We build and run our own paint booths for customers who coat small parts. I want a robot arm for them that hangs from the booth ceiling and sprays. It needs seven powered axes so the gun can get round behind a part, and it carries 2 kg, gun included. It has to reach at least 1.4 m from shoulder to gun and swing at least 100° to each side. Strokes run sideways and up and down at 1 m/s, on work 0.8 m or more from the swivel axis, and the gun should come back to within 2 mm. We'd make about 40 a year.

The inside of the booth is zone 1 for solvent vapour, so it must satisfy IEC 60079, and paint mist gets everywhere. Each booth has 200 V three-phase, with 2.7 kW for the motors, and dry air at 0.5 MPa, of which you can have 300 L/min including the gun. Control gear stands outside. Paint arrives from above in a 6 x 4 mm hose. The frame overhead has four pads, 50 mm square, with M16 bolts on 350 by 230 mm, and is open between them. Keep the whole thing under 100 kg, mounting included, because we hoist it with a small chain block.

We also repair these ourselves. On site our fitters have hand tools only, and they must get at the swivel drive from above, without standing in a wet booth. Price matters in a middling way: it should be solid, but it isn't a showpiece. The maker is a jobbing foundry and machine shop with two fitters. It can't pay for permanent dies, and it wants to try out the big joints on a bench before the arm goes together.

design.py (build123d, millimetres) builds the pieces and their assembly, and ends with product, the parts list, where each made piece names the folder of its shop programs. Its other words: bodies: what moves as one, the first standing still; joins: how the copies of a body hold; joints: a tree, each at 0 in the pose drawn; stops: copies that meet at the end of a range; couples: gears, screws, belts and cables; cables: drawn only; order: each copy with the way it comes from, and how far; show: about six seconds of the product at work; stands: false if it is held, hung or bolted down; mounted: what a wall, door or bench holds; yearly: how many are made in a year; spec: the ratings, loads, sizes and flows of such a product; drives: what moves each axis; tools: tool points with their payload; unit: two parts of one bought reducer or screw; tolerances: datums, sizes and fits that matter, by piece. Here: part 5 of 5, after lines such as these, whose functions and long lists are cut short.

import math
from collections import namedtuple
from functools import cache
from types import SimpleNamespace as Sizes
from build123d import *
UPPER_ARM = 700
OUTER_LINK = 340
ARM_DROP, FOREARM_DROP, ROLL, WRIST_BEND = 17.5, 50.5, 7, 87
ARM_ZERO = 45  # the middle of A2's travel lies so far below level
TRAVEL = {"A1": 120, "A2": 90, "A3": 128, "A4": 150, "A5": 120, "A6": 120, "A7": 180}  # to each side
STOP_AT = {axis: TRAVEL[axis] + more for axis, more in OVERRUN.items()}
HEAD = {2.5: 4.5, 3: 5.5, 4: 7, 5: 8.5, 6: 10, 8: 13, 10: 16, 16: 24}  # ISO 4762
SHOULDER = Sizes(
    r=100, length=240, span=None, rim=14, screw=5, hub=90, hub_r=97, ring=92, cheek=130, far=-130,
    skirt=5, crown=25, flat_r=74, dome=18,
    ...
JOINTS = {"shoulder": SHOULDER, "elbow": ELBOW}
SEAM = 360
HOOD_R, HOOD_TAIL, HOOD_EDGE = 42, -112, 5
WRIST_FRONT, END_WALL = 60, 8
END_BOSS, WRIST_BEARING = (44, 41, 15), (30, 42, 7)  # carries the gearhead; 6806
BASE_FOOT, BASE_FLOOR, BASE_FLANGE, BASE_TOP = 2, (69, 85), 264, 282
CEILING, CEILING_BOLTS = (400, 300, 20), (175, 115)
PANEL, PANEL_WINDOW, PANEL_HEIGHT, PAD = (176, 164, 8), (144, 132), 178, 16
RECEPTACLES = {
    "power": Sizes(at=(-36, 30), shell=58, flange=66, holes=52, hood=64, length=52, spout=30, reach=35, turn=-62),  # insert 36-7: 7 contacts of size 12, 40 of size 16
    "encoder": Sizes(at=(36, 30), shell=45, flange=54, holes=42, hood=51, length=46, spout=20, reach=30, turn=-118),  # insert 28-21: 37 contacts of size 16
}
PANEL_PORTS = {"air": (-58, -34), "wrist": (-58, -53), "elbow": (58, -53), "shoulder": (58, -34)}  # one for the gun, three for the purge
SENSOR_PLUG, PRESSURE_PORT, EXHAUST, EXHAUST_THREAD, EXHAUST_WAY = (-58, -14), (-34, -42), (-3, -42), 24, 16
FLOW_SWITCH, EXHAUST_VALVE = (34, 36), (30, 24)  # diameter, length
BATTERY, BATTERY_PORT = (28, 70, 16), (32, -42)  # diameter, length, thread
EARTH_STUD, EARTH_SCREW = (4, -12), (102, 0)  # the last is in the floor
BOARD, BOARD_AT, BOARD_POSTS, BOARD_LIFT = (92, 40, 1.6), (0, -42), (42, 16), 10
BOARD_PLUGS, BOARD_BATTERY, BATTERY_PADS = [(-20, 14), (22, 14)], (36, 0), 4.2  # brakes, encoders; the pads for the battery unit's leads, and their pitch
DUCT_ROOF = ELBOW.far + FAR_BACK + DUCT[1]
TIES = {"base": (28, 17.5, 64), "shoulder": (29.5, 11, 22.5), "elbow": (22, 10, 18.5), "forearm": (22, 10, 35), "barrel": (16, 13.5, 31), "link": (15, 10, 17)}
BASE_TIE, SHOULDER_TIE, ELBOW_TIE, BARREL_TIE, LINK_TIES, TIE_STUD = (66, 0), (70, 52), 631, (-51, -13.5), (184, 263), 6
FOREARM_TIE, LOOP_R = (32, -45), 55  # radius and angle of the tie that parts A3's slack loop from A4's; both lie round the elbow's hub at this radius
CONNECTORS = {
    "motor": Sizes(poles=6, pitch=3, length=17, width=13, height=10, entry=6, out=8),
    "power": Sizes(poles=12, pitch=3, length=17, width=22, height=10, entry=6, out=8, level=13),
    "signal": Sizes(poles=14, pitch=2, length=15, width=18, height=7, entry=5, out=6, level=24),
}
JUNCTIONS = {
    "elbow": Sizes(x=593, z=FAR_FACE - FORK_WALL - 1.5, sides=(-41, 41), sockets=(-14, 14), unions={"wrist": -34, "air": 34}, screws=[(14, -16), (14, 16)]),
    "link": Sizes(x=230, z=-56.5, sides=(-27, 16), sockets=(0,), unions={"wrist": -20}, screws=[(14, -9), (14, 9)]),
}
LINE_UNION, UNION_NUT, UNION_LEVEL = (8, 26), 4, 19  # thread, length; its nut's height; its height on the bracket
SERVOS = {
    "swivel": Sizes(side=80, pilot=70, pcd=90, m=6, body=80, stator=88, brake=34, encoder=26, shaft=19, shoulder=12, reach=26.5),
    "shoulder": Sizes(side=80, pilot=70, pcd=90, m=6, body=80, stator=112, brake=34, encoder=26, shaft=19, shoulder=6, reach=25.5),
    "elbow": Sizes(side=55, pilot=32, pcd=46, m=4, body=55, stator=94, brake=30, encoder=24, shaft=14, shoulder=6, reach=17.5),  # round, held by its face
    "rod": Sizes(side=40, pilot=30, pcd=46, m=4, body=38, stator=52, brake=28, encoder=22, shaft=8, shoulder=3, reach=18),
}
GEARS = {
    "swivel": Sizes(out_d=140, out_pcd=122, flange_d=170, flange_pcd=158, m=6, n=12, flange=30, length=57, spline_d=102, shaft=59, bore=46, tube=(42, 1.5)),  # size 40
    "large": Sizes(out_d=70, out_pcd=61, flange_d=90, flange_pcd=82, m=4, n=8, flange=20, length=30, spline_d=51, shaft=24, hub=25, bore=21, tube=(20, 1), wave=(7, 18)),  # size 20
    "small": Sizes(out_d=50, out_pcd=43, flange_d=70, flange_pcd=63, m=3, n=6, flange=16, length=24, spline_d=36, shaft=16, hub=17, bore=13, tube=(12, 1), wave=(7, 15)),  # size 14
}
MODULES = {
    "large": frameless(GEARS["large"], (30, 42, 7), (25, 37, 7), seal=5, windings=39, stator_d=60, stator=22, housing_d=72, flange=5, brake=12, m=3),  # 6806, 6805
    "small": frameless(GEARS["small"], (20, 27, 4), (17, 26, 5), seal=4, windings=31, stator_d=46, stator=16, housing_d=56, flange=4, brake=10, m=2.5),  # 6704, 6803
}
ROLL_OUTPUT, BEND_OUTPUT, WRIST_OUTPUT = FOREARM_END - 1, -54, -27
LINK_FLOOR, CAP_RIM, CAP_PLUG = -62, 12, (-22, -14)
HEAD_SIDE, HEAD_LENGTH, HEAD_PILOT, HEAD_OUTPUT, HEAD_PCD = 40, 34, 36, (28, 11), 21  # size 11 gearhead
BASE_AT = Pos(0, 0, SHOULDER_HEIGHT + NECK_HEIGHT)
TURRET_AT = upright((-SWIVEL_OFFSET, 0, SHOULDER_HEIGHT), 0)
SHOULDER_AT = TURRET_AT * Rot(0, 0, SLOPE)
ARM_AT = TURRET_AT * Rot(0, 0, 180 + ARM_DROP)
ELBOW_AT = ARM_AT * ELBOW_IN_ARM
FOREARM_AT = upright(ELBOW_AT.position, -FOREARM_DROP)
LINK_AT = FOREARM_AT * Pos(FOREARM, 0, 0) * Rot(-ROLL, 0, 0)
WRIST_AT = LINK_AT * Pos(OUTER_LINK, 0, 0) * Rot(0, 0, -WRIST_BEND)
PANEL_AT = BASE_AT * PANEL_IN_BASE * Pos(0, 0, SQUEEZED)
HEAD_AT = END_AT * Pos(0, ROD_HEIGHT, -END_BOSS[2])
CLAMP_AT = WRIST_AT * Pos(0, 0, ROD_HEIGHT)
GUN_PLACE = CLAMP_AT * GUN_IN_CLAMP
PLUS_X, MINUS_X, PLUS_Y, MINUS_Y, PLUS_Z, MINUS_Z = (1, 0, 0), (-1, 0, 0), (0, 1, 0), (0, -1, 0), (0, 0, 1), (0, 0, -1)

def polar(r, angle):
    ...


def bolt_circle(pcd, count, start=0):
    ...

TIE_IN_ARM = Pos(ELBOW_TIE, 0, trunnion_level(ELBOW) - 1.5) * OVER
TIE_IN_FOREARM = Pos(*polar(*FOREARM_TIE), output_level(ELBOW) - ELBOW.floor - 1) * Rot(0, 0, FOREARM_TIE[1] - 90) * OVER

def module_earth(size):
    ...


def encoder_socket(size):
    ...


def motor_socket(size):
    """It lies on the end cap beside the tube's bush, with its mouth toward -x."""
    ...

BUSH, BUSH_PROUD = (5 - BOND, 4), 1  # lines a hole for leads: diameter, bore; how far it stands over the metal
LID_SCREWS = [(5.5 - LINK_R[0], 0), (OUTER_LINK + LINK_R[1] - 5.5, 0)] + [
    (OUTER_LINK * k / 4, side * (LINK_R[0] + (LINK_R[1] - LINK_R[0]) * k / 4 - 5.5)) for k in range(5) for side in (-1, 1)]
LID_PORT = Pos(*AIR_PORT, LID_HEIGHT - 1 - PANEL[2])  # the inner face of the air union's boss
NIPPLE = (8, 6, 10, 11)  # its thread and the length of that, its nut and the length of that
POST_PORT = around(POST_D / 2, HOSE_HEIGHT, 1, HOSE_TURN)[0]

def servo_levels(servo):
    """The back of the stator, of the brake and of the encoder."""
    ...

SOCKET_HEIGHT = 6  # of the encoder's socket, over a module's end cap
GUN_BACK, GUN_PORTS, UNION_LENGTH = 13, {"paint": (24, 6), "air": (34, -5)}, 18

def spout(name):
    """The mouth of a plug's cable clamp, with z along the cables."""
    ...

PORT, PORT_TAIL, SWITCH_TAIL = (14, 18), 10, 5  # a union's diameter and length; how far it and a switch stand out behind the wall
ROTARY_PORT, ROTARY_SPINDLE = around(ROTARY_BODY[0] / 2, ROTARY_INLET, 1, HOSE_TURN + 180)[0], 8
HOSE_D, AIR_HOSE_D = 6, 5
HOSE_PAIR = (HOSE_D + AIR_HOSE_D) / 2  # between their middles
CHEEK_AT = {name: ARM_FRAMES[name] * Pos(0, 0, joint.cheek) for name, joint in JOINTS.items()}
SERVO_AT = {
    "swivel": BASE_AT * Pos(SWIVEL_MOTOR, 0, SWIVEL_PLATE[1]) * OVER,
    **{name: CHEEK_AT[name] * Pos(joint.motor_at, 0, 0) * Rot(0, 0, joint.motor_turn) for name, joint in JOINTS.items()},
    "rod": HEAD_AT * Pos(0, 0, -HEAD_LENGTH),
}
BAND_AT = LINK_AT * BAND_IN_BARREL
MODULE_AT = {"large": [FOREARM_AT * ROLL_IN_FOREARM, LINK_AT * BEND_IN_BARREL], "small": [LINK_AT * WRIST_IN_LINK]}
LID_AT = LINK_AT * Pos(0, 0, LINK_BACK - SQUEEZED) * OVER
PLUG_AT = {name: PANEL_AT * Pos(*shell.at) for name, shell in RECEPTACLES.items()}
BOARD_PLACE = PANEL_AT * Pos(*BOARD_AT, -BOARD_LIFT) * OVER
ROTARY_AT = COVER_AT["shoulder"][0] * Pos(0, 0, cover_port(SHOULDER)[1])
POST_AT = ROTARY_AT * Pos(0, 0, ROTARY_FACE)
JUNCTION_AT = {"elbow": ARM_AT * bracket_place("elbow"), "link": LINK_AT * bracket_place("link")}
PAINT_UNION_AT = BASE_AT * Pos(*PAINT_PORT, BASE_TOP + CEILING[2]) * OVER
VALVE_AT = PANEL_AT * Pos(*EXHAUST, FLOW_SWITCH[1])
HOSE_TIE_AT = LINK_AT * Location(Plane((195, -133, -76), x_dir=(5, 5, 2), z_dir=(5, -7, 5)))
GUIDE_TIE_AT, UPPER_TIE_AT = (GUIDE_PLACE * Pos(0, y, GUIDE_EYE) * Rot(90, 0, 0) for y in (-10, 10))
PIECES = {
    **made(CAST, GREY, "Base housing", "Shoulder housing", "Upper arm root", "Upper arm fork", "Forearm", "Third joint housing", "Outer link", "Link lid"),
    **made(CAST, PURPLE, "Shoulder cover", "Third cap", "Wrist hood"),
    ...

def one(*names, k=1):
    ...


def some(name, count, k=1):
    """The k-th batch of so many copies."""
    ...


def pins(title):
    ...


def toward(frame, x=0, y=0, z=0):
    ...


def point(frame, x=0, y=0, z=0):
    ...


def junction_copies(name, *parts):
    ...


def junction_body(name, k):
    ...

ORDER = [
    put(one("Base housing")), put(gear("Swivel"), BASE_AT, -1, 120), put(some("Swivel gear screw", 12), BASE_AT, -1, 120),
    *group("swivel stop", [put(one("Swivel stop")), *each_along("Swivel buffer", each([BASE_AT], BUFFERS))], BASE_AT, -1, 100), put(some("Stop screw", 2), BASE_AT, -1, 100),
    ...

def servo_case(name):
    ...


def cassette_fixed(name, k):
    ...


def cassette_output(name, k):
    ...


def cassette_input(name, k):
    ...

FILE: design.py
def module_fixed(title, k, encoder):
    return [*one(*(f"{title} {part}" for part in ("motor housing", "end shield", "wave washer", "stator", "brake coil", "encoder head", "flexspline", "seal",
                                                    "shaft seal", "end cap", "tube bush", "earth tag", "earth screw", "front bearing outer", "bearing outer")), k=k),
            *some(f"{title} lead bush", 2, k), *some(f"{title} brake screw", 4, k), *some(f"{title} gear screw", GEARS[title.lower()].n, k), *some("Encoder screw", 2, encoder),
            *one("Cap bush", "Motor socket", "Motor plug", k=encoder)]


def module_rotor(title, k):
    return one(*(f"{title} {part}" for part in ("rotor shaft", "rotor", "brake disc", "encoder ring", "wave generator", "front bearing inner", "bearing inner")), k=k)


def module_output(title, k):
    return [*one(f"{title} circular spline", f"{title} nose seal", f"{title} cable tube", k=k), *some(f"{title} output screw", GEARS[title.lower()].n, k)]


BODIES = {
    "base": one("Base housing"),
    "shoulder": [*one("Turntable", "Swivel circular spline", "Swivel cable tube", "Turntable dowel", "Swivel lug", "Shoulder housing", "Shoulder cable tie", "Paint swivel body"),
                 *some("Swivel output screw", 12), *some("Lug screw", 2), *some("Turntable screw", 8), *some("Cheek screw", 6), *cassette_fixed("shoulder", 1)],
    "upper arm": [*one("Upper arm root", "Upper arm fork", "Motor sleeve", "Elbow cable tie", "Hose guide", "Guide bush", "Guide tie", "Upper guide tie"), *junction_body("elbow", 1),
                  *some("Tie bolt", 4), *some("Tie bolt washer", 4), *some("Shoulder hub washer", 8), *pins("Seam"), *some("Cheek screw", 10)[6:],
                  *cassette_output("Shoulder", 1), *cassette_fixed("elbow", 2)],
    "forearm": [*one("Forearm", "Forearm cable tie"), *some("Stop buffer", 2), *cassette_output("Elbow", 2), *module_fixed("Large", 1, 1)],
    "third joint": [*one("Band", "Stop pin", "Third joint housing", "Barrel cable tie", "Third cap", "Cap gasket", "Test plug"), *some("Band screw", 8), *some("Band dowel", 2), *some("Cap screw", 4),
                    *some("Stop buffer", 2, 2), *module_output("Large", 1), *module_fixed("Large", 2, 2)],
    "outer link": [*one("Outer link", "Link lid", "Lid gasket", "Hose tie"), *junction_body("link", 2), "Stop pin-2", "Bulkhead union-5", *some("Lid screw", len(LID_SCREWS)),
                   *some("Link cable tie", 2), *module_output("Large", 2), *module_fixed("Small", 1, 3)],
    "wrist": [*one("Wrist plate", "Wrist stop pin", "Stop sleeve", "Wrist end", "Wrist hood", "Rod gearhead case", "Rod seal", "Wrist bearing outer"), *some("Wrist end screw", 6), *some("Hood screw", 4),
              *some("Gearhead screw", 4), *servo_case("Rod"), *module_output("Small", 1)],
    "tool": [*one("Rod gearhead output", "Wrist bearing inner", "Collar", "Collar dowel", "Rod", "Rod pin", "Gun clamp", "Clamp pin", "Pinch screw", "Gun body", "Gun air cap", "Gun nozzle"),
             *some("Gun union", 2), *some("Collar screw", 4), *some("Gun screw", 2), *pins("Gun")],
    "A1 input": [*one("Swivel wave generator", "Swivel gear pulley"), *some("Swivel pulley screw", 4)],
    "A1 motor": one("Swivel rotor", "Swivel motor pulley", "End washer 24") + ["End screw-6"],
    "A2 input": cassette_input("Shoulder", 1) + one("Shoulder gear pulley"),
    "A2 motor": one("Shoulder rotor", "Shoulder motor pulley") + ["End washer 24-2", "End screw-7"],
    "A3 input": cassette_input("Elbow", 2) + one("Elbow gear pulley"),
    "A3 motor": ["Elbow rotor-1", "Elbow pulley-1", "End washer 18-5", "End screw-5"],
    "A4 input": module_rotor("Large", 1), "A5 input": module_rotor("Large", 2), "A6 input": module_rotor("Small", 1),
    "A7 input": one("Rod rotor", "Rod wave generator"),
    "paint swivel": one("Paint swivel spindle", "Hose post", "Hose nipple", "Hose stay", "Stay nut"),
}


def module_joins(title, k, seat, output):
    copy = lambda part: f"{title} {part}-{k}"
    return [
        [copy("stator"), copy("motor housing"), "glue"], [copy("rotor"), copy("rotor shaft"), "glue"], [copy("cable tube"), f"{output}-1", "glue"], [copy("seal"), f"{seat}-1", "press"],
        [copy("brake disc"), copy("rotor shaft"), "glue"], [copy("encoder ring"), copy("rotor shaft"), "glue"],
        [copy("shaft seal"), copy("motor housing"), "press"], [copy("nose seal"), copy("circular spline"), "press"], [copy("tube bush"), copy("end cap"), "press"],
        [copy("bearing outer"), copy("end shield"), "glue"],  # it sets once the stack is screwed down, while the wave washer preloads it
        *([bush, copy("end shield"), "glue"] for bush in some(f"{title} lead bush", 2, k)),
        *([copy(part), copy("rotor shaft"), "press"] for part in ("wave generator", "front bearing inner", "bearing inner"))]

# "glue" on a bearing is a medium retaining compound, which a puller undoes.
# Every screw, stud, post and plug but the covers' and the earth screws goes in with medium threadlocker, which also seals its thread, and every dowel with retaining compound; neither is listed
# Faces of the purged volume that have no gasket (seam, cheeks, rings, trunnions, turntable, band, wrist) get flange sealant, which isn't drawn
JOINS = [
    *module_joins("Large", 1, "Forearm", "Band"), *module_joins("Large", 2, "Third joint housing", "Outer link"), *module_joins("Small", 1, "Outer link", "Wrist plate"),
    *([ring, f"Input shaft-{k}", "press"] for k in (1, 2) for ring in some("Input bearing inner", 2, k)),
    ["Far bearing outer-1", "Upper arm root-1", "glue"], ["Far bearing outer-2", "Forearm-1", "glue"], ["Far seal-1", "Upper arm root-1", "press"], ["Far seal-2", "Forearm-1", "press"],
    ["Gear cap-1", "Shoulder flexspline-1", "press"], ["Gear cap-2", "Elbow flexspline-1", "press"],
    ["Swivel seal-1", "Base housing-1", "press"], ["Shoulder seal-1", "Upper arm root-1", "press"], ["Elbow seal-1", "Forearm-1", "press"], ["Rod seal-1", "Wrist end-1", "press"],
    *([part, lid, "glue"] for name in ("Motor socket", "Cap bush") for part, lid in zip(some(name, 3), some("Large end cap", 2) + one("Small end cap"))),
    *([half, f"{name.title()} bracket-1", "snap"] for name in JUNCTIONS for half in junction_copies(name, "Power socket", "Signal socket")),
    ["Wrist bearing outer-1", "Wrist end-1", "press"], ["Wrist bearing inner-1", "Collar-1", "glue"], ["Rod-1", "Collar-1", "press"],
    *([pad, seat, "glue"] for name, seat in (("Shoulder pad", "Shoulder housing-1"), ("Elbow pad", "Upper arm fork-1")) for pad in some(name, 2)),
    *([plug, seat, "glue"] for k, seat in enumerate(one("Forearm", "Third joint housing"), 1) for plug in some("Stop buffer", 2, k)),
    ["Stop pin-1", "Band-1", "press"], ["Stop pin-2", "Outer link-1", "press"], ["Wrist stop pin-1", "Wrist plate-1", "press"], ["Stop sleeve-1", "Wrist stop pin-1", "press"],
    ["Shoulder zero plug-1", "Shoulder housing-1", "press"], ["Elbow zero plug-1", "Upper arm fork-1", "press"],
    ["Swivel cable tube-1", "Turntable-1", "glue"], ["Motor sleeve-1", "Upper arm fork-1", "glue"], ["Guide bush-1", "Hose guide-1", "glue"], ["Gun clamp-1", "Rod-1", "clamp"],
    *([*one(pin, seat), "press"] for pin, seat in (("Turntable dowel", "Turntable"), ("Rod pin", "Collar"), ("Collar dowel", "Collar"), ("Clamp pin", "Gun clamp"))),
    *([dowel, "Band-1", "press"] for dowel in some("Band dowel", 2)),
    *([pin, f"{seat}-1", "press"] for title, seat in (
        ("Base", "Base housing"), ("Shoulder", "Shoulder housing"), ("Elbow", "Upper arm fork"), ("Seam", "Upper arm root"), ("Gun", "Gun clamp")) for pin in pins(title)),
]

ELBOW_FOLD = 180 - ARM_DROP - FOREARM_DROP
# Axis, fixed body, moving body, frame, angle as drawn, turns of the input for one of the output, gear's copies, motor's copies, rated and peak N m, degrees a second.
# The travel is the controller's; A1 to A6 meet their buffers beyond it. A7 has no stop: nothing is led through it.
# With the flexspline held, a gear of 100:1 gives 101; with the circular spline held, -100.
AXES = [
    ("A1", "base", "shoulder", BASE_AT, 0, 161, one("Swivel wave generator", "Swivel circular spline"), one("Swivel stator", "Swivel rotor"), 265, 800, 110),
    ("A2", "shoulder", "upper arm", ARM_AT, ARM_DROP - ARM_ZERO, -160, one("Shoulder wave generator", "Shoulder flexspline"), one("Shoulder stator", "Shoulder rotor"), 355, 840, 110),
    ("A3", "upper arm", "forearm", ELBOW_AT, ELBOW_FOLD, -120, one("Elbow wave generator", "Elbow flexspline"), one("Elbow stator", "Elbow rotor"), 87, 217, 150),
    ("A4", "forearm", "third joint", BAND_AT, -ROLL, 101, one("Large wave generator", "Large circular spline"), one("Large stator", "Large rotor"), 44, 105, 178),
    ("A5", "third joint", "outer link", LINK_AT, 0, 101, one("Large wave generator", "Large circular spline", k=2), one("Large stator", "Large rotor", k=2), 44, 105, 178),
    ("A6", "outer link", "wrist", WRIST_AT, -WRIST_BEND, 51, one("Small wave generator", "Small circular spline"), one("Small stator", "Small rotor"), 7, 23, 350),
    ("A7", "wrist", "tool", HEAD_AT, 0, -50, one("Rod wave generator", "Rod gearhead output"), one("Rod stator", "Rod rotor"), 3.5, 8, 360),
]
# What meets at the low and at the high end of each axis.
STOPS = {
    "A1": (some("Swivel buffer", 2), "Swivel lug-1"), "A2": (some("Shoulder pad", 2), "Upper arm root-1"), "A3": (some("Elbow pad", 2), "Forearm-1"),
    "A4": (some("Stop buffer", 2)[::-1], "Stop pin-1"), "A5": (some("Stop buffer", 2, 2), "Stop pin-2"), "A6": (2 * one("Stop sleeve"), "Outer link-1")}
BELTS = [("A1", "base", "swivel", "Swivel gear pulley-1", "Swivel motor pulley-1"), ("A2", "shoulder", "shoulder", "Shoulder gear pulley-1", "Shoulder motor pulley-1"),
         ("A3", "upper arm", "elbow", "Elbow gear pulley-1", "Elbow pulley-1")]


def hinge(name, on, moves, frame, **more):
    return {"name": name, "type": "hinge", "on": on, "moves": moves, "at": point(frame), "axis": toward(frame, z=1), **more}


# The harness: P is a motor's power cable and E its encoder's; wrist, elbow and shoulder are purge tubes, and air feeds the gun.
# A station is (body, frame, point, heading, across). A stretch is its stations and its rows of cables; the rows are stacked along heading x across.
CABLE_D = {"P1": 7, "P2": 7, "P3": 6, **{f"P{k}": 5 for k in range(4, 8)}, **{f"E{k}": 3.5 for k in range(1, 8)}, "wrist": 3, "elbow": 3, "shoulder": 3, "air": 4, "earth": 3, "brakes": 4, "backup": 3}
BASE_LEVEL, ARM_LEVEL, ELBOW_LEVEL, FOREARM_LEVEL, LINK_LEVEL = (
    BASE_FLOOR[1] - 1 + TIES["base"][2], DUCT_ROOF - 18, TIE_IN_ARM.position.Z + 1 - TIES["elbow"][2], TIE_IN_FOREARM.position.Z + 1 - TIES["forearm"][2], LINK_FLOOR - TIES["link"][2])


def at_junction(body, name, side, power, signal):
    """The stretches that end in a bracket's plugs (side -1) or begin at its sockets (side 1), and those of its unions."""
    junction, ends = JUNCTIONS[name], []
    for kind, rows in (("power", power), ("signal", signal)):
        size = CONNECTORS[kind]
        ends += [((side * size.length / 2 - size.out * (side < 0), y, size.level), row) for y, row in zip(junction.sockets, rows)]
    ends += [((side * LINE_UNION[1] / 2, y, UNION_LEVEL), row) for row, y in junction.unions.items()]
    return [([(body, JUNCTION_AT[name], spot, PLUS_X, PLUS_Y)], [row]) for spot, row in ends]


def in_loop(r, angle, z, outward=0, climb=0):
    """A station of the slack loops, which run clockwise round the elbow's hub."""
    way = angle - 90 + outward
    return "forearm", FOREARM_AT, (*polar(r, angle), z), (*polar(1, way), climb), (*polar(1, way - 90), 0)


OUT_OF_PLUGS = [
    ([("base", PLUG_AT["power"] * spout("power"), (0, 0, 0), PLUS_Z, PLUS_X)], ["P4 P5 P3", "P1 P2 P6 P7", "brakes"]),
    ([("base", PLUG_AT["encoder"] * spout("encoder"), (0, 0, 0), PLUS_Z, PLUS_X)], ["E2 E3 E4", "E5 E6 E7 E1", "backup"])]
THROUGH_A1 = [
    ("base", BASE_AT, (*BASE_TIE, BASE_LEVEL), MINUS_X, PLUS_Y), ("base", BASE_AT, (36, 0, BASE_LEVEL), MINUS_X, PLUS_Y), ("base", BASE_AT, (0, 0, BASE_LEVEL - 36), MINUS_Z, PLUS_Y),
    ("shoulder", BASE_AT, (0, 0, -6), MINUS_Z, PLUS_Y)], ["P4 P5 P3 E2 E3 E4", "P2 P6 P7 E5 E6 E7", "air wrist elbow shoulder"]
THROUGH_A2 = [
    ("shoulder", TURRET_AT, (130, 125, -68), (-0.35, -0.7, -0.6), (-0.7, 0.7, -0.4)), ("shoulder", TURRET_AT, (*SHOULDER_TIE, -126), (-0.8, -0.6, 0), (-0.6, 0.8, 0)),
    ("shoulder", TURRET_AT, (28, 21, -128), (-0.8, -0.6, 0), (-0.6, 0.8, 0)), ("shoulder", TURRET_AT, (0, 0, -95), PLUS_Z, (-0.6, 0.8, 0)),
    ("upper arm", ARM_AT, (0, 0, -60), PLUS_Z, MINUS_Y), ("upper arm", ARM_AT, (45, 0, -18), PLUS_X, MINUS_Y), ("upper arm", ARM_AT, (SEAM, 0, -18), PLUS_X, MINUS_Y),
    ("upper arm", ARM_AT, (420, 0, -54), (1, 0, -0.8), MINUS_Y), *(("upper arm", ARM_AT, (x, 0, ARM_LEVEL), PLUS_X, MINUS_Y) for x in (476, 528))], ["P4 P5 P3 P6 P7 elbow", "wrist E4 E5 E3 E6 E7 air"]
IN_ELBOW_TIE = [("upper arm", ARM_AT, (ELBOW_TIE + x, 0, ELBOW_LEVEL), PLUS_X, MINUS_Y) for x in (-1, 3)], ["P4 P5 P6 P7", "E4 E5 E6 E7"]
THROUGH_A3 = [
    ("upper arm", ARM_AT, (UPPER_ARM - 30, 0, -101), PLUS_X, MINUS_Y), ("upper arm", ARM_AT, (UPPER_ARM, 0, -72), PLUS_Z, MINUS_Y),
    in_loop(39, -90, -35, 45, 0.15), in_loop(LOOP_R, -150, -34), in_loop(LOOP_R, 150, -34), in_loop(LOOP_R, 90, -32, 0, 0.1), in_loop(LOOP_R, 31, -24, 0, 0.2), in_loop(43, -3, FOREARM_LEVEL, -42),
    in_loop(*FOREARM_TIE, FOREARM_LEVEL), in_loop(43, -87, FOREARM_LEVEL, 42), in_loop(LOOP_R, -121, -15, 0, 0.1), in_loop(LOOP_R, 165, -7, 0, 0.12), in_loop(LOOP_R - 3, 90, 0, -8),
], ["P4 P5 P6 P7", "wrist E4 E5 E6 E7 air"]
THROUGH_A4 = [
    ("forearm", FOREARM_AT, (ROLL_OUTPUT - MODULES["large"].top, 0, 0), PLUS_X, MINUS_Y), *(("third joint", LINK_AT, (x, 0, 0), PLUS_X, MINUS_Y) for x in (-106, -74)),
    ("third joint", LINK_AT, (BARREL_TIE[0], 0, 23), PLUS_Z, MINUS_Y)], ["P5 P6 P7", "wrist E6 E7 air", "E5"]
THROUGH_A5 = [
    ("third joint", LINK_AT, (-18, 0, 49.5), PLUS_X, MINUS_Y), ("third joint", LINK_AT, (2, 0, 29.5), MINUS_Z, MINUS_Y),
    ("outer link", LINK_AT, (-2, 0, LINK_LEVEL + 28), MINUS_Z, MINUS_Y), ("outer link", LINK_AT, (26, 0, LINK_LEVEL), PLUS_X, MINUS_Y), ("outer link", LINK_AT, (70, 0, LINK_LEVEL), PLUS_X, MINUS_Y),
], ["P6 P7", "wrist E6 E7 air"]
IN_LINK_TIES = [([("outer link", LINK_AT, (tie + x, 0, LINK_LEVEL), PLUS_X, MINUS_Y) for x in (-2, 2)], rows) for tie, rows in zip(LINK_TIES, (["P6 P7", "wrist E6 E7"], ["P7 P6", "E6 E7"]))]
UNDER_HUMP = [("outer link", LINK_AT, (LINK_TIES[1], 14, -70), (1, -0.2, 0), MINUS_Y), ("outer link", LINK_AT, (296, 2, -90), (1, -0.2, -1.2), MINUS_Y)], ["wrist"]
THROUGH_A6 = [
    *(("outer link", LINK_AT, (OUTER_LINK - x, 0, -112.8), PLUS_X, MINUS_Y) for x in (20, 13.5)), ("outer link", LINK_AT, (OUTER_LINK, 0, -99.3), PLUS_Z, MINUS_Y),
    ("wrist", WRIST_AT, (0, 0, -28.4), PLUS_Z, MINUS_Y)], ["wrist", "P7 E7"]
RUNS = [  # from plug to plug
    [*OUT_OF_PLUGS, THROUGH_A1, THROUGH_A2, *at_junction("upper arm", "elbow", -1, ["P4 P5", "P6 P7"], ["E4 E5", "E6 E7"])],
    [*at_junction("upper arm", "elbow", 1, ["P4 P5", "P6 P7"], ["E4 E5", "E6 E7"]), IN_ELBOW_TIE, THROUGH_A3, THROUGH_A4, THROUGH_A5, IN_LINK_TIES[0],
     *at_junction("outer link", "link", -1, ["P6 P7"], ["E6 E7"])],
    [*at_junction("outer link", "link", 1, ["P7 P6"], ["E6 E7"]), IN_LINK_TIES[1], UNDER_HUMP, THROUGH_A6]]

FEED_HOSE = [  # clear, from the ceiling to the post, with a loop for A1
    ("base", PAINT_UNION_AT, (0, 0, CEILING[2] + PORT[1]), PLUS_Z), ("base", BASE_AT, (-300, -190, 130), (-0.6, -0.8, -0.1)), ("base", BASE_AT, (-220, -400, 130), (1, -0.3, 0)),
    ("shoulder", BASE_AT, (-80, -270, 50), (0, 0.6, -0.8)), ("shoulder", TURRET_AT, (70, 60, 205), MINUS_Y), ("shoulder", ROTARY_AT * ROTARY_PORT, (0, 0, NIPPLE[3]), MINUS_Z)]
TO_LINK = [  # from the swivel over the upper arm, a span that A2 doesn't change, through the guide, and round the outer link
    ("paint swivel", POST_AT * POST_PORT, (0, 0, NIPPLE[3]), PLUS_Z), ("upper arm", ARM_AT, (232, -60, 205), (1, -0.2, 0)), ("upper arm", ARM_AT, (449, -78, 185), (1, 0.05, -0.17)),
    ("upper arm", ARM_AT, (562, -52, 163), (1, 0.5, -0.2)), ("upper arm", UPPER_TIE_AT, (0, 0, -2), PLUS_Z), ("upper arm", GUIDE_TIE_AT, (0, 0, 2), PLUS_Z),
    ("upper arm", ARM_AT, (642, 70, 148), (0.1, 1, -0.1)), ("forearm", FOREARM_AT, (218, 24, 112), (1, 0.3, -0.3)), ("outer link", LINK_AT, (54, 95, 45), (0.8, 0.45, -0.4)),
    ("outer link", LINK_AT, (189, 164, -65), (0.4, 0, -1)), ("outer link", LINK_AT, (176, 87, -125), (-0.2, -1, -0.15))]
TO_GUN = [  # from behind the outer link, with a loop for A6 and A7; the clear air hose lies along it
    ("outer link", LINK_AT, (164, -45, -122), (0.1, -1, 0.2)), ("outer link", HOSE_TIE_AT, (0, 0, 0), PLUS_Z), ("tool", CLAMP_AT, (201, -60, -26), (0.25, 1, 0.2)), ("tool", CLAMP_AT, (210, 4, -18), PLUS_Y),
    ("tool", GUN_PLACE, (84, 5, -42), (1, -0.3, 0)), ("tool", GUN_PLACE, (130, 4, -20), (0, 0.3, 1)), ("tool", GUN_PLACE, (78, 23, 0), (-1, 0.15, 0))]
AIR_BIGHT = [  # behind the lid: the air hose draws on it when A6 takes the gun round the link's tip
    ("outer link", LINK_AT, (112, -4, -140), (-0.55, 0.8, -0.2)), ("outer link", LINK_AT, (130, 48, -140), PLUS_X),
    ("outer link", LINK_AT, (156, 18, -134), (0, -1, 0.1)), ("outer link", LINK_AT, (155, -45, -127), (0.1, -1, 0.2))]
ALONGSIDE = Pos((HOSE_TIE_AT * Pos(0, -HOSE_PAIR)).position - HOSE_TIE_AT.position)


def station(body, frame, spot, heading):
    return [body, point(frame, *spot), toward(frame, *heading)]


def lane(name, rows):
    """A cable's place (across, up) from the middle of the bundle, if it is in it."""
    rows = [row.split() for row in rows]
    heights = [max(CABLE_D[other] for other in row) for row in rows]
    for k, row in enumerate(rows):
        if name in row:
            widths = [CABLE_D[other] for other in row]
            return sum(widths[:row.index(name)]) + (CABLE_D[name] - sum(widths)) / 2, sum(heights[:k]) + (heights[k] - sum(heights)) / 2


def harness(name, run):
    stations = []
    for stretch, rows in run:
        if place := lane(name, rows):
            for body, frame, spot, heading, across in stretch:
                side = Vector(across).normalized()
                stations.append(station(body, frame, Vector(spot) + side * place[0] + Vector(heading).normalized().cross(side) * place[1], heading))
    return stations


def cable(d, finish, *through):
    return {"d": d, "finish": finish, "through": list(through)}


def line(name, finish, *end):
    """From the connector plate to its end, in one length for each run of the harness that holds it."""
    lengths = [stations for run in RUNS if (stations := harness(name, run))]
    if name in PANEL_PORTS:
        lengths[0].insert(0, from_panel(PANEL_PORTS[name], PORT_TAIL))
    lengths[-1] += end
    return [cable(CABLE_D[name], finish, *stations) for stations in lengths]


def from_panel(spot, depth):
    return station("base", PANEL_AT, (*spot, -depth), MINUS_Z)


def drive_lines(axis, power, encoder):
    return [*line(f"P{axis}", ORANGE, *power), *line(f"E{axis}", GREEN, *encoder)]


def to_servo(body, name, side):
    """Power enters on side 1, and the encoder's cable on side -1."""
    back = servo_levels(SERVOS[name])[2]
    if name == "swivel":
        return station(body, SERVO_AT[name], (0.45 * SERVOS[name].body + 8, 4 * side, back + 8), MINUS_X)
    return station(body, SERVO_AT[name], (4 * side, 0, back - 6), PLUS_Z)


def to_module(body, size, k, side):
    """Into the motor's plug on side 1, and into the encoder's socket on side -1."""
    frame, cap, plug = MODULE_AT[size][k - 1], MODULES[size].cap, CONNECTORS["motor"]
    spot = (-plug.length / 2 - plug.out, motor_socket(size)[1], cap + plug.height / 2) if side > 0 else (-4, encoder_socket(size)[1], cap + SOCKET_HEIGHT / 2)
    return station(body, frame, spot, PLUS_X)


def beside_rod_motor(side):
    """Out of the A6 tube, along one side of the A7 motor, and round to its back."""
    tail = WRIST_FRONT - END_WALL - END_BOSS[2] - HEAD_LENGTH + servo_levels(SERVOS["rod"])[2] - 6
    way = [((-9, 11 * side, -14.5), (-1, side, 0)), ((-42, 26 * side, -16), MINUS_X), ((tail, 26 * side, -16), MINUS_X), ((tail - 15, 15 * side, -5.5), (0, -22 * side, 21))]
    return [*(station("wrist", WRIST_AT, *stop) for stop in way), to_servo("wrist", "rod", side)]


def to_nozzle(body, name):
    return station(body, CHEEK_AT[name], (*JOINTS[name].nozzle, -3), PLUS_Z)


def module_leads(body, size, k):
    """From the motor's socket: three phases to the windings, a pair to the brake's coil, and the earth to its own tag. From the windings: the thermistor's pair to the encoder's board."""
    module, frame, plug, (_, y) = MODULES[size], MODULE_AT[size][k - 1], CONNECTORS["motor"], motor_socket(size)
    stop = lambda spot, heading: station(body, frame, spot, heading)
    back, tag = plug.length / 2, module_earth(size)[0][0]
    ends = [module.stator[1]] * 3 + [module.brake] * 2
    earth = [stop((back, y + 3, module.cap + 3.5), PLUS_X), stop((*polar(tag + 0.5, 30), module.cap - 1.5), (0.4, -0.7, -0.6)), stop((tag, HEAD[module.m] / 2, module.brim + 0.7), MINUS_Y)]
    return [
        *(cable(1.2, "red plastic", stop((back, y + u - 1.5, module.cap + 6.5 - v), PLUS_X), stop((module.way + u, 5.5, module.cap + 6.5 - v), MINUS_Y),
                stop((module.way + u, v, module.cap + BUSH_PROUD), MINUS_Z), stop((module.way + u, v, end), MINUS_Z)) for (u, v), end in zip(bolt_circle(2.3, 5), ends)),
        cable(1.2, EARTH, *earth),
        *(cable(1, "white plastic", stop((-module.way, v, module.stator[1]), PLUS_Z), stop((-module.way, v, module.board), PLUS_Z)) for v in (-0.6, 0.6))]


def sensor_leads(spot, d, k):
    """From a switch's tail, under the board, to the sensor receptacle."""
    x, y = SENSOR_PLUG
    return [cable(1.5, BLUE, *(station("base", PANEL_AT, *stop) for stop in (
        ((spot[0] + side, spot[1] + d / 2, -3), PLUS_Y), ((x + 17 + 20 * k, y + 4 * k - 2 + side, -8), (-1, 0, -0.6 + 0.4 * k)),
        ((x + 6, y + 4 * k - 2 + side, -PORT_TAIL - 6), MINUS_X), ((x, y + 4 * k - 2 + side, -PORT_TAIL), PLUS_Z)))) for side in (-1, 1)]


def battery_leads():
    """From the battery unit's tail, round the board's edge, to their solder pads."""
    x, y = BATTERY_PORT
    return [cable(1.5, BLUE, station("base", PANEL_AT, (x + BATTERY[2] / 2 - 1, y + side, -3), PLUS_X), station("base", BOARD_PLACE, (BOARD[0] / 2 + 6, -side, 6), PLUS_Z),
                  station("base", BOARD_PLACE, (BOARD_BATTERY[0] + 8, -side, 18), MINUS_X), station("base", BOARD_PLACE, (BOARD_BATTERY[0], -side, BOARD[2]), MINUS_Z))
            for side in (-BATTERY_PADS / 2, BATTERY_PADS / 2)]


def shell_earth(name, angle):
    """From a plug's earth contacts, out of its side, to the stud."""
    shell = RECEPTACLES[name]
    return cable(CABLE_D["earth"], EARTH, station("base", PLUG_AT[name], (*polar(shell.shell / 2, angle), -24), (*polar(1, angle), 0)), station("base", PANEL_AT, (*EARTH_STUD, -PORT_TAIL), PLUS_Z))


# Rails, all from the controller's cabinet, which holds each one's breaker or fuse; its stop button opens the amplifiers' contactor and the brakes' relay:
#   power receptacle: 200 V three-phase, one amplifier a motor, peak 15 A (A1) and 19 A (A2) on the large contacts, 8 A (A3), 4.5 A (A4, A5), 2.5 A (A6), 1.8 A (A7);
#                     24 V, 0.4 A a brake, one relay output each; J1 of the backup board puts a 33 V suppressor across each of the seven coils, so that they let go at once
#   encoder receptacle: 5 V, 0.1 A an encoder, serial input of its amplifier
#   sensor receptacle: 8 V, 3 mA, intrinsically safe, through the pressure switch and through the flow switch to the purge controller's barriers
# One rail stays live without the purge, and is intrinsically safe (IEC 60079-11): 3.6 V, 0.15 mA in all, from the battery unit by J2 of the backup board to the seven encoders.
# The unit's limiter lies after its cell, and the board stores nothing: a short draws 39 mA at most, and the encoders' 70 uF hold 0.5 mJ. The cell is changed with the 5 V on.
# The purge controller closes the 200 V, 24 V and 5 V rails only after the flow switch has seen 160 L/min for two minutes (eight changes of air), and opens them under 0.8 mbar.
# Purge air at 0.5 MPa, 195 L/min in all, runs to the three far ends (the wrist's hood and both belts' rooms) and back through the links to the exhaust.
# Both receptacles' earth contacts go to the earth stud, and that to the base housing.
# A power line holds three phases and earth (1.5 mm2 on A1 and A2, 0.75 on A3, 0.5 on the rest) and the brake's pair, thin-walled ETFE.
# An encoder line holds three screened pairs of 0.08 mm2: supply, cell and data; the data carry the windings' temperature too.
# As far as the elbow they are torsion cables in a screen and a PUR jacket. From there on they are loose, greased cores of 1.3 in an open braided sleeve, free from tie to tie
# over 385 (A3), 460 (A4) and 355 (A5) or more: a joint's whole travel twists them by less than 360 degrees a metre to each side, and their moving bends are over 12 core diameters.
# The harness parts at its two plugs in the base (the A1 belt goes over them) and at the brackets under the far elbow cover and the outer link's lid.
# The first length is threaded from the base, with its small plugs on. The A4 module is plugged before it goes into the forearm;
# the lengths through the hollow wrist axes get their plugs' housings after threading. Plugs at the flange servos and the encoders are left off
# Paint never enters the purged volume: it comes from the booth's valve through hoses of 6 x 4, which lose 0.6 bar at 150 mL/min. The gun's air runs inside as far as the outer link.
ORANGE, GREEN, BLUE, EARTH, CLEAR_HOSE = "#d9731a rubber", "#2f8f5a rubber", "#3f8fd0 plastic", "#8fb31f plastic", "clear"
CABLES = [
    *drive_lines(1, *([station("base", BASE_AT, (74, -22 * side, 147), (-1, -0.2 * side, 0)), station("base", BASE_AT, (30, -26 * side, 195), (-0.4, 0.1 * side, 0.9)), to_servo("base", "swivel", side)]
                      for side in (1, -1))),
    *drive_lines(2, *([station("shoulder", SHOULDER_AT, (190 + 4 * side, 80, -72), (-0.1, -0.85, -0.5)), station("shoulder", SHOULDER_AT, (SHOULDER.motor_at + 3 + 4 * side, 28, -86), (-0.1, -1, 0)),
                       to_servo("shoulder", "shoulder", side)] for side in (1, -1))),
    *drive_lines(3, *([to_servo("upper arm", "elbow", side)] for side in (1, -1))),
    *drive_lines(4, *([station("forearm", FOREARM_AT, (58, 40, 16 * side), (1, -0.15, 0.25 * side)), to_module("forearm", "large", 1, side)] for side in (1, -1))),
    *drive_lines(5, *([to_module("third joint", "large", 2, side)] for side in (1, -1))),
    *drive_lines(6, *([station("outer link", LINK_AT, (OUTER_LINK - 30, -15 * side, -106.5 - side), PLUS_X), to_module("outer link", "small", 1, side)] for side in (1, -1))),
    *drive_lines(7, beside_rod_motor(1), beside_rod_motor(-1)),
    *line("wrist", BLUE, station("wrist", WRIST_AT, (-2.5, 0, -25.5), PLUS_Z),
          *(station("wrist", WRIST_AT, (x, 0, -16.5), MINUS_X) for x in (-11.5, HOOD_TAIL - 20))),
    *line("elbow", BLUE, station("upper arm", ELBOW_AT, (135, 26.5, -55), PLUS_Z),
          *(station("upper arm", ELBOW_AT, (131.6, 28.1, z), PLUS_Z) for z in (-32, 80)), to_nozzle("upper arm", "elbow")),
    *line("shoulder", BLUE, station("shoulder", SHOULDER_AT, (*SHOULDER.nozzle, 95), PLUS_Z), to_nozzle("shoulder", "shoulder")),
    *line("air", "white plastic", station("outer link", LID_AT * LID_PORT, (-12.5, 0, -PORT_TAIL - 12.5), PLUS_X),
          station("outer link", LID_AT * LID_PORT, (0, 0, -PORT_TAIL), PLUS_Z)),
    shell_earth("power", -25), shell_earth("encoder", -160),
    cable(CABLE_D["earth"], EARTH, from_panel(EARTH_STUD, 10), station("base", BASE_AT, (EARTH_SCREW[0] + 5.5, EARTH_SCREW[1], BASE_FLOOR[1]), MINUS_Z)),
    *module_leads("forearm", "large", 1), *module_leads("third joint", "large", 2), *module_leads("outer link", "small", 1),
    *(length for (name, finish), spot in zip((("brakes", "grey plastic"), ("backup", BLUE)), BOARD_PLUGS) for length in line(name, finish, station("base", BOARD_PLACE, (*spot, BOARD[2]), MINUS_Z))),
    *sensor_leads(PRESSURE_PORT, 8, 0), *sensor_leads(EXHAUST, EXHAUST_THREAD - 2, 1), *battery_leads(),
    cable(HOSE_D, CLEAR_HOSE, *(station(*stop) for stop in FEED_HOSE)),
    cable(AIR_HOSE_D, CLEAR_HOSE, station("outer link", LID_AT * LID_PORT, (0, 0, PANEL[2] + PORT[1]), PLUS_Z), *(station(*stop) for stop in AIR_BIGHT),
          *(station(body, ALONGSIDE * frame, *rest) for body, frame, *rest in TO_GUN[1:]), station("tool", GUN_PLACE, (GUN_BACK + UNION_LENGTH, *GUN_PORTS["air"]), MINUS_X)),
    cable(HOSE_D, "#1c1a1c rubber", *(station(*stop) for stop in TO_LINK + TO_GUN), station("tool", GUN_PLACE, (GUN_BACK + UNION_LENGTH, *GUN_PORTS["paint"]), MINUS_X)),
]

STROKES = [
    ((23, -39, -2, 19, 10, 36, 3), 0.8), ((-27, -40, -3, -10, 10, 37, -2), 1), ((-28, -21, -15, -11, 7, 35, -2), 0.4), ((24, -21, -14, 20, 6, 33, 3), 1),
    ((60, -32, -24, 20, 25, 110, 30), 0.7), ((-60, -32, -24, -20, 25, 110, -30), 1.7), ((0, -12, 0, 0, 0, 20, 0), 0.9), ((0, 0, 0, 0, 0, 0, 0), 0.3)]

product = {
    "name": "Hanging spray-painting robot",
    "yearly": 40,
    "pieces": PIECES,
    "bodies": BODIES,
    "joins": JOINS,
    "tolerances": {"together": [["Band", "Third joint housing"]]},
    "joints": [
        *(hinge(axis, on, moves, frame, range=[-TRAVEL[axis] - drawn, TRAVEL[axis] - drawn]) for axis, on, moves, frame, drawn, *_ in AXES),
        *(hinge(f"{axis} input", on, f"{axis} input", frame) for axis, on, _, frame, *_ in AXES),
        *(hinge(f"{axis} motor", on, f"{axis} motor", SERVO_AT[name]) for axis, on, name, *_ in BELTS),
        hinge("paint swivel", "shoulder", "paint swivel", ROTARY_AT),
    ],
    "stops": [{"joint": axis, "at": side * STOP_AT[axis] - drawn, "between": [buffer, STOPS[axis][1]]}
              for axis, _, _, _, drawn, *_ in AXES if axis in STOPS for side, buffer in zip((-1, 1), STOPS[axis][0])],
    "couples": [
        *({"follows": f"{axis[0]} input", "drive": axis[0], "ratio": axis[5], "between": axis[6], "unit": True} for axis in AXES),
        *({"follows": f"{axis} motor", "drive": f"{axis} input", "between": [on_motor, on_gear], "belt": f"{name.title()} belt-1"} for axis, _, name, on_gear, on_motor in BELTS),
        {"follows": "paint swivel", "drive": "A2", "ratio": 1, "cable": True},  # the hose takes it along
    ],
    "drives": [{"joint": axis, "by": motor, "rated": rated, "peak": peak, "speed": speed, "brake": True} for axis, *_, motor, rated, peak, speed in AXES],
    "tools": [{"on": "Gun clamp-1", "at": point(GUN_PLACE), "payload_kg": 2}],
    "cables": CABLES,
    "order": ORDER,
    "show": [{"move": {axis[0]: angle for axis, angle in zip(AXES, angles)}, "seconds": seconds} for angles, seconds in STROKES],
    "stands": False,
    "mounted": ["Ceiling plate-1"],
    # 63 kg for the arm is an estimate; the ceiling plate with its hatch adds 12 and the tool 1.
    "spec": {"grams": 76000, "volts": 200, "watts": 2700, "flows": [
        {"of": "air", "bar": 0.005, "in": point(PANEL_AT, *PANEL_PORTS["wrist"], PANEL[2] + 15), "out": point(VALVE_AT, 0, 0, PANEL[2] + EXHAUST_VALVE[1] - 3), "bore": 3}]},
}
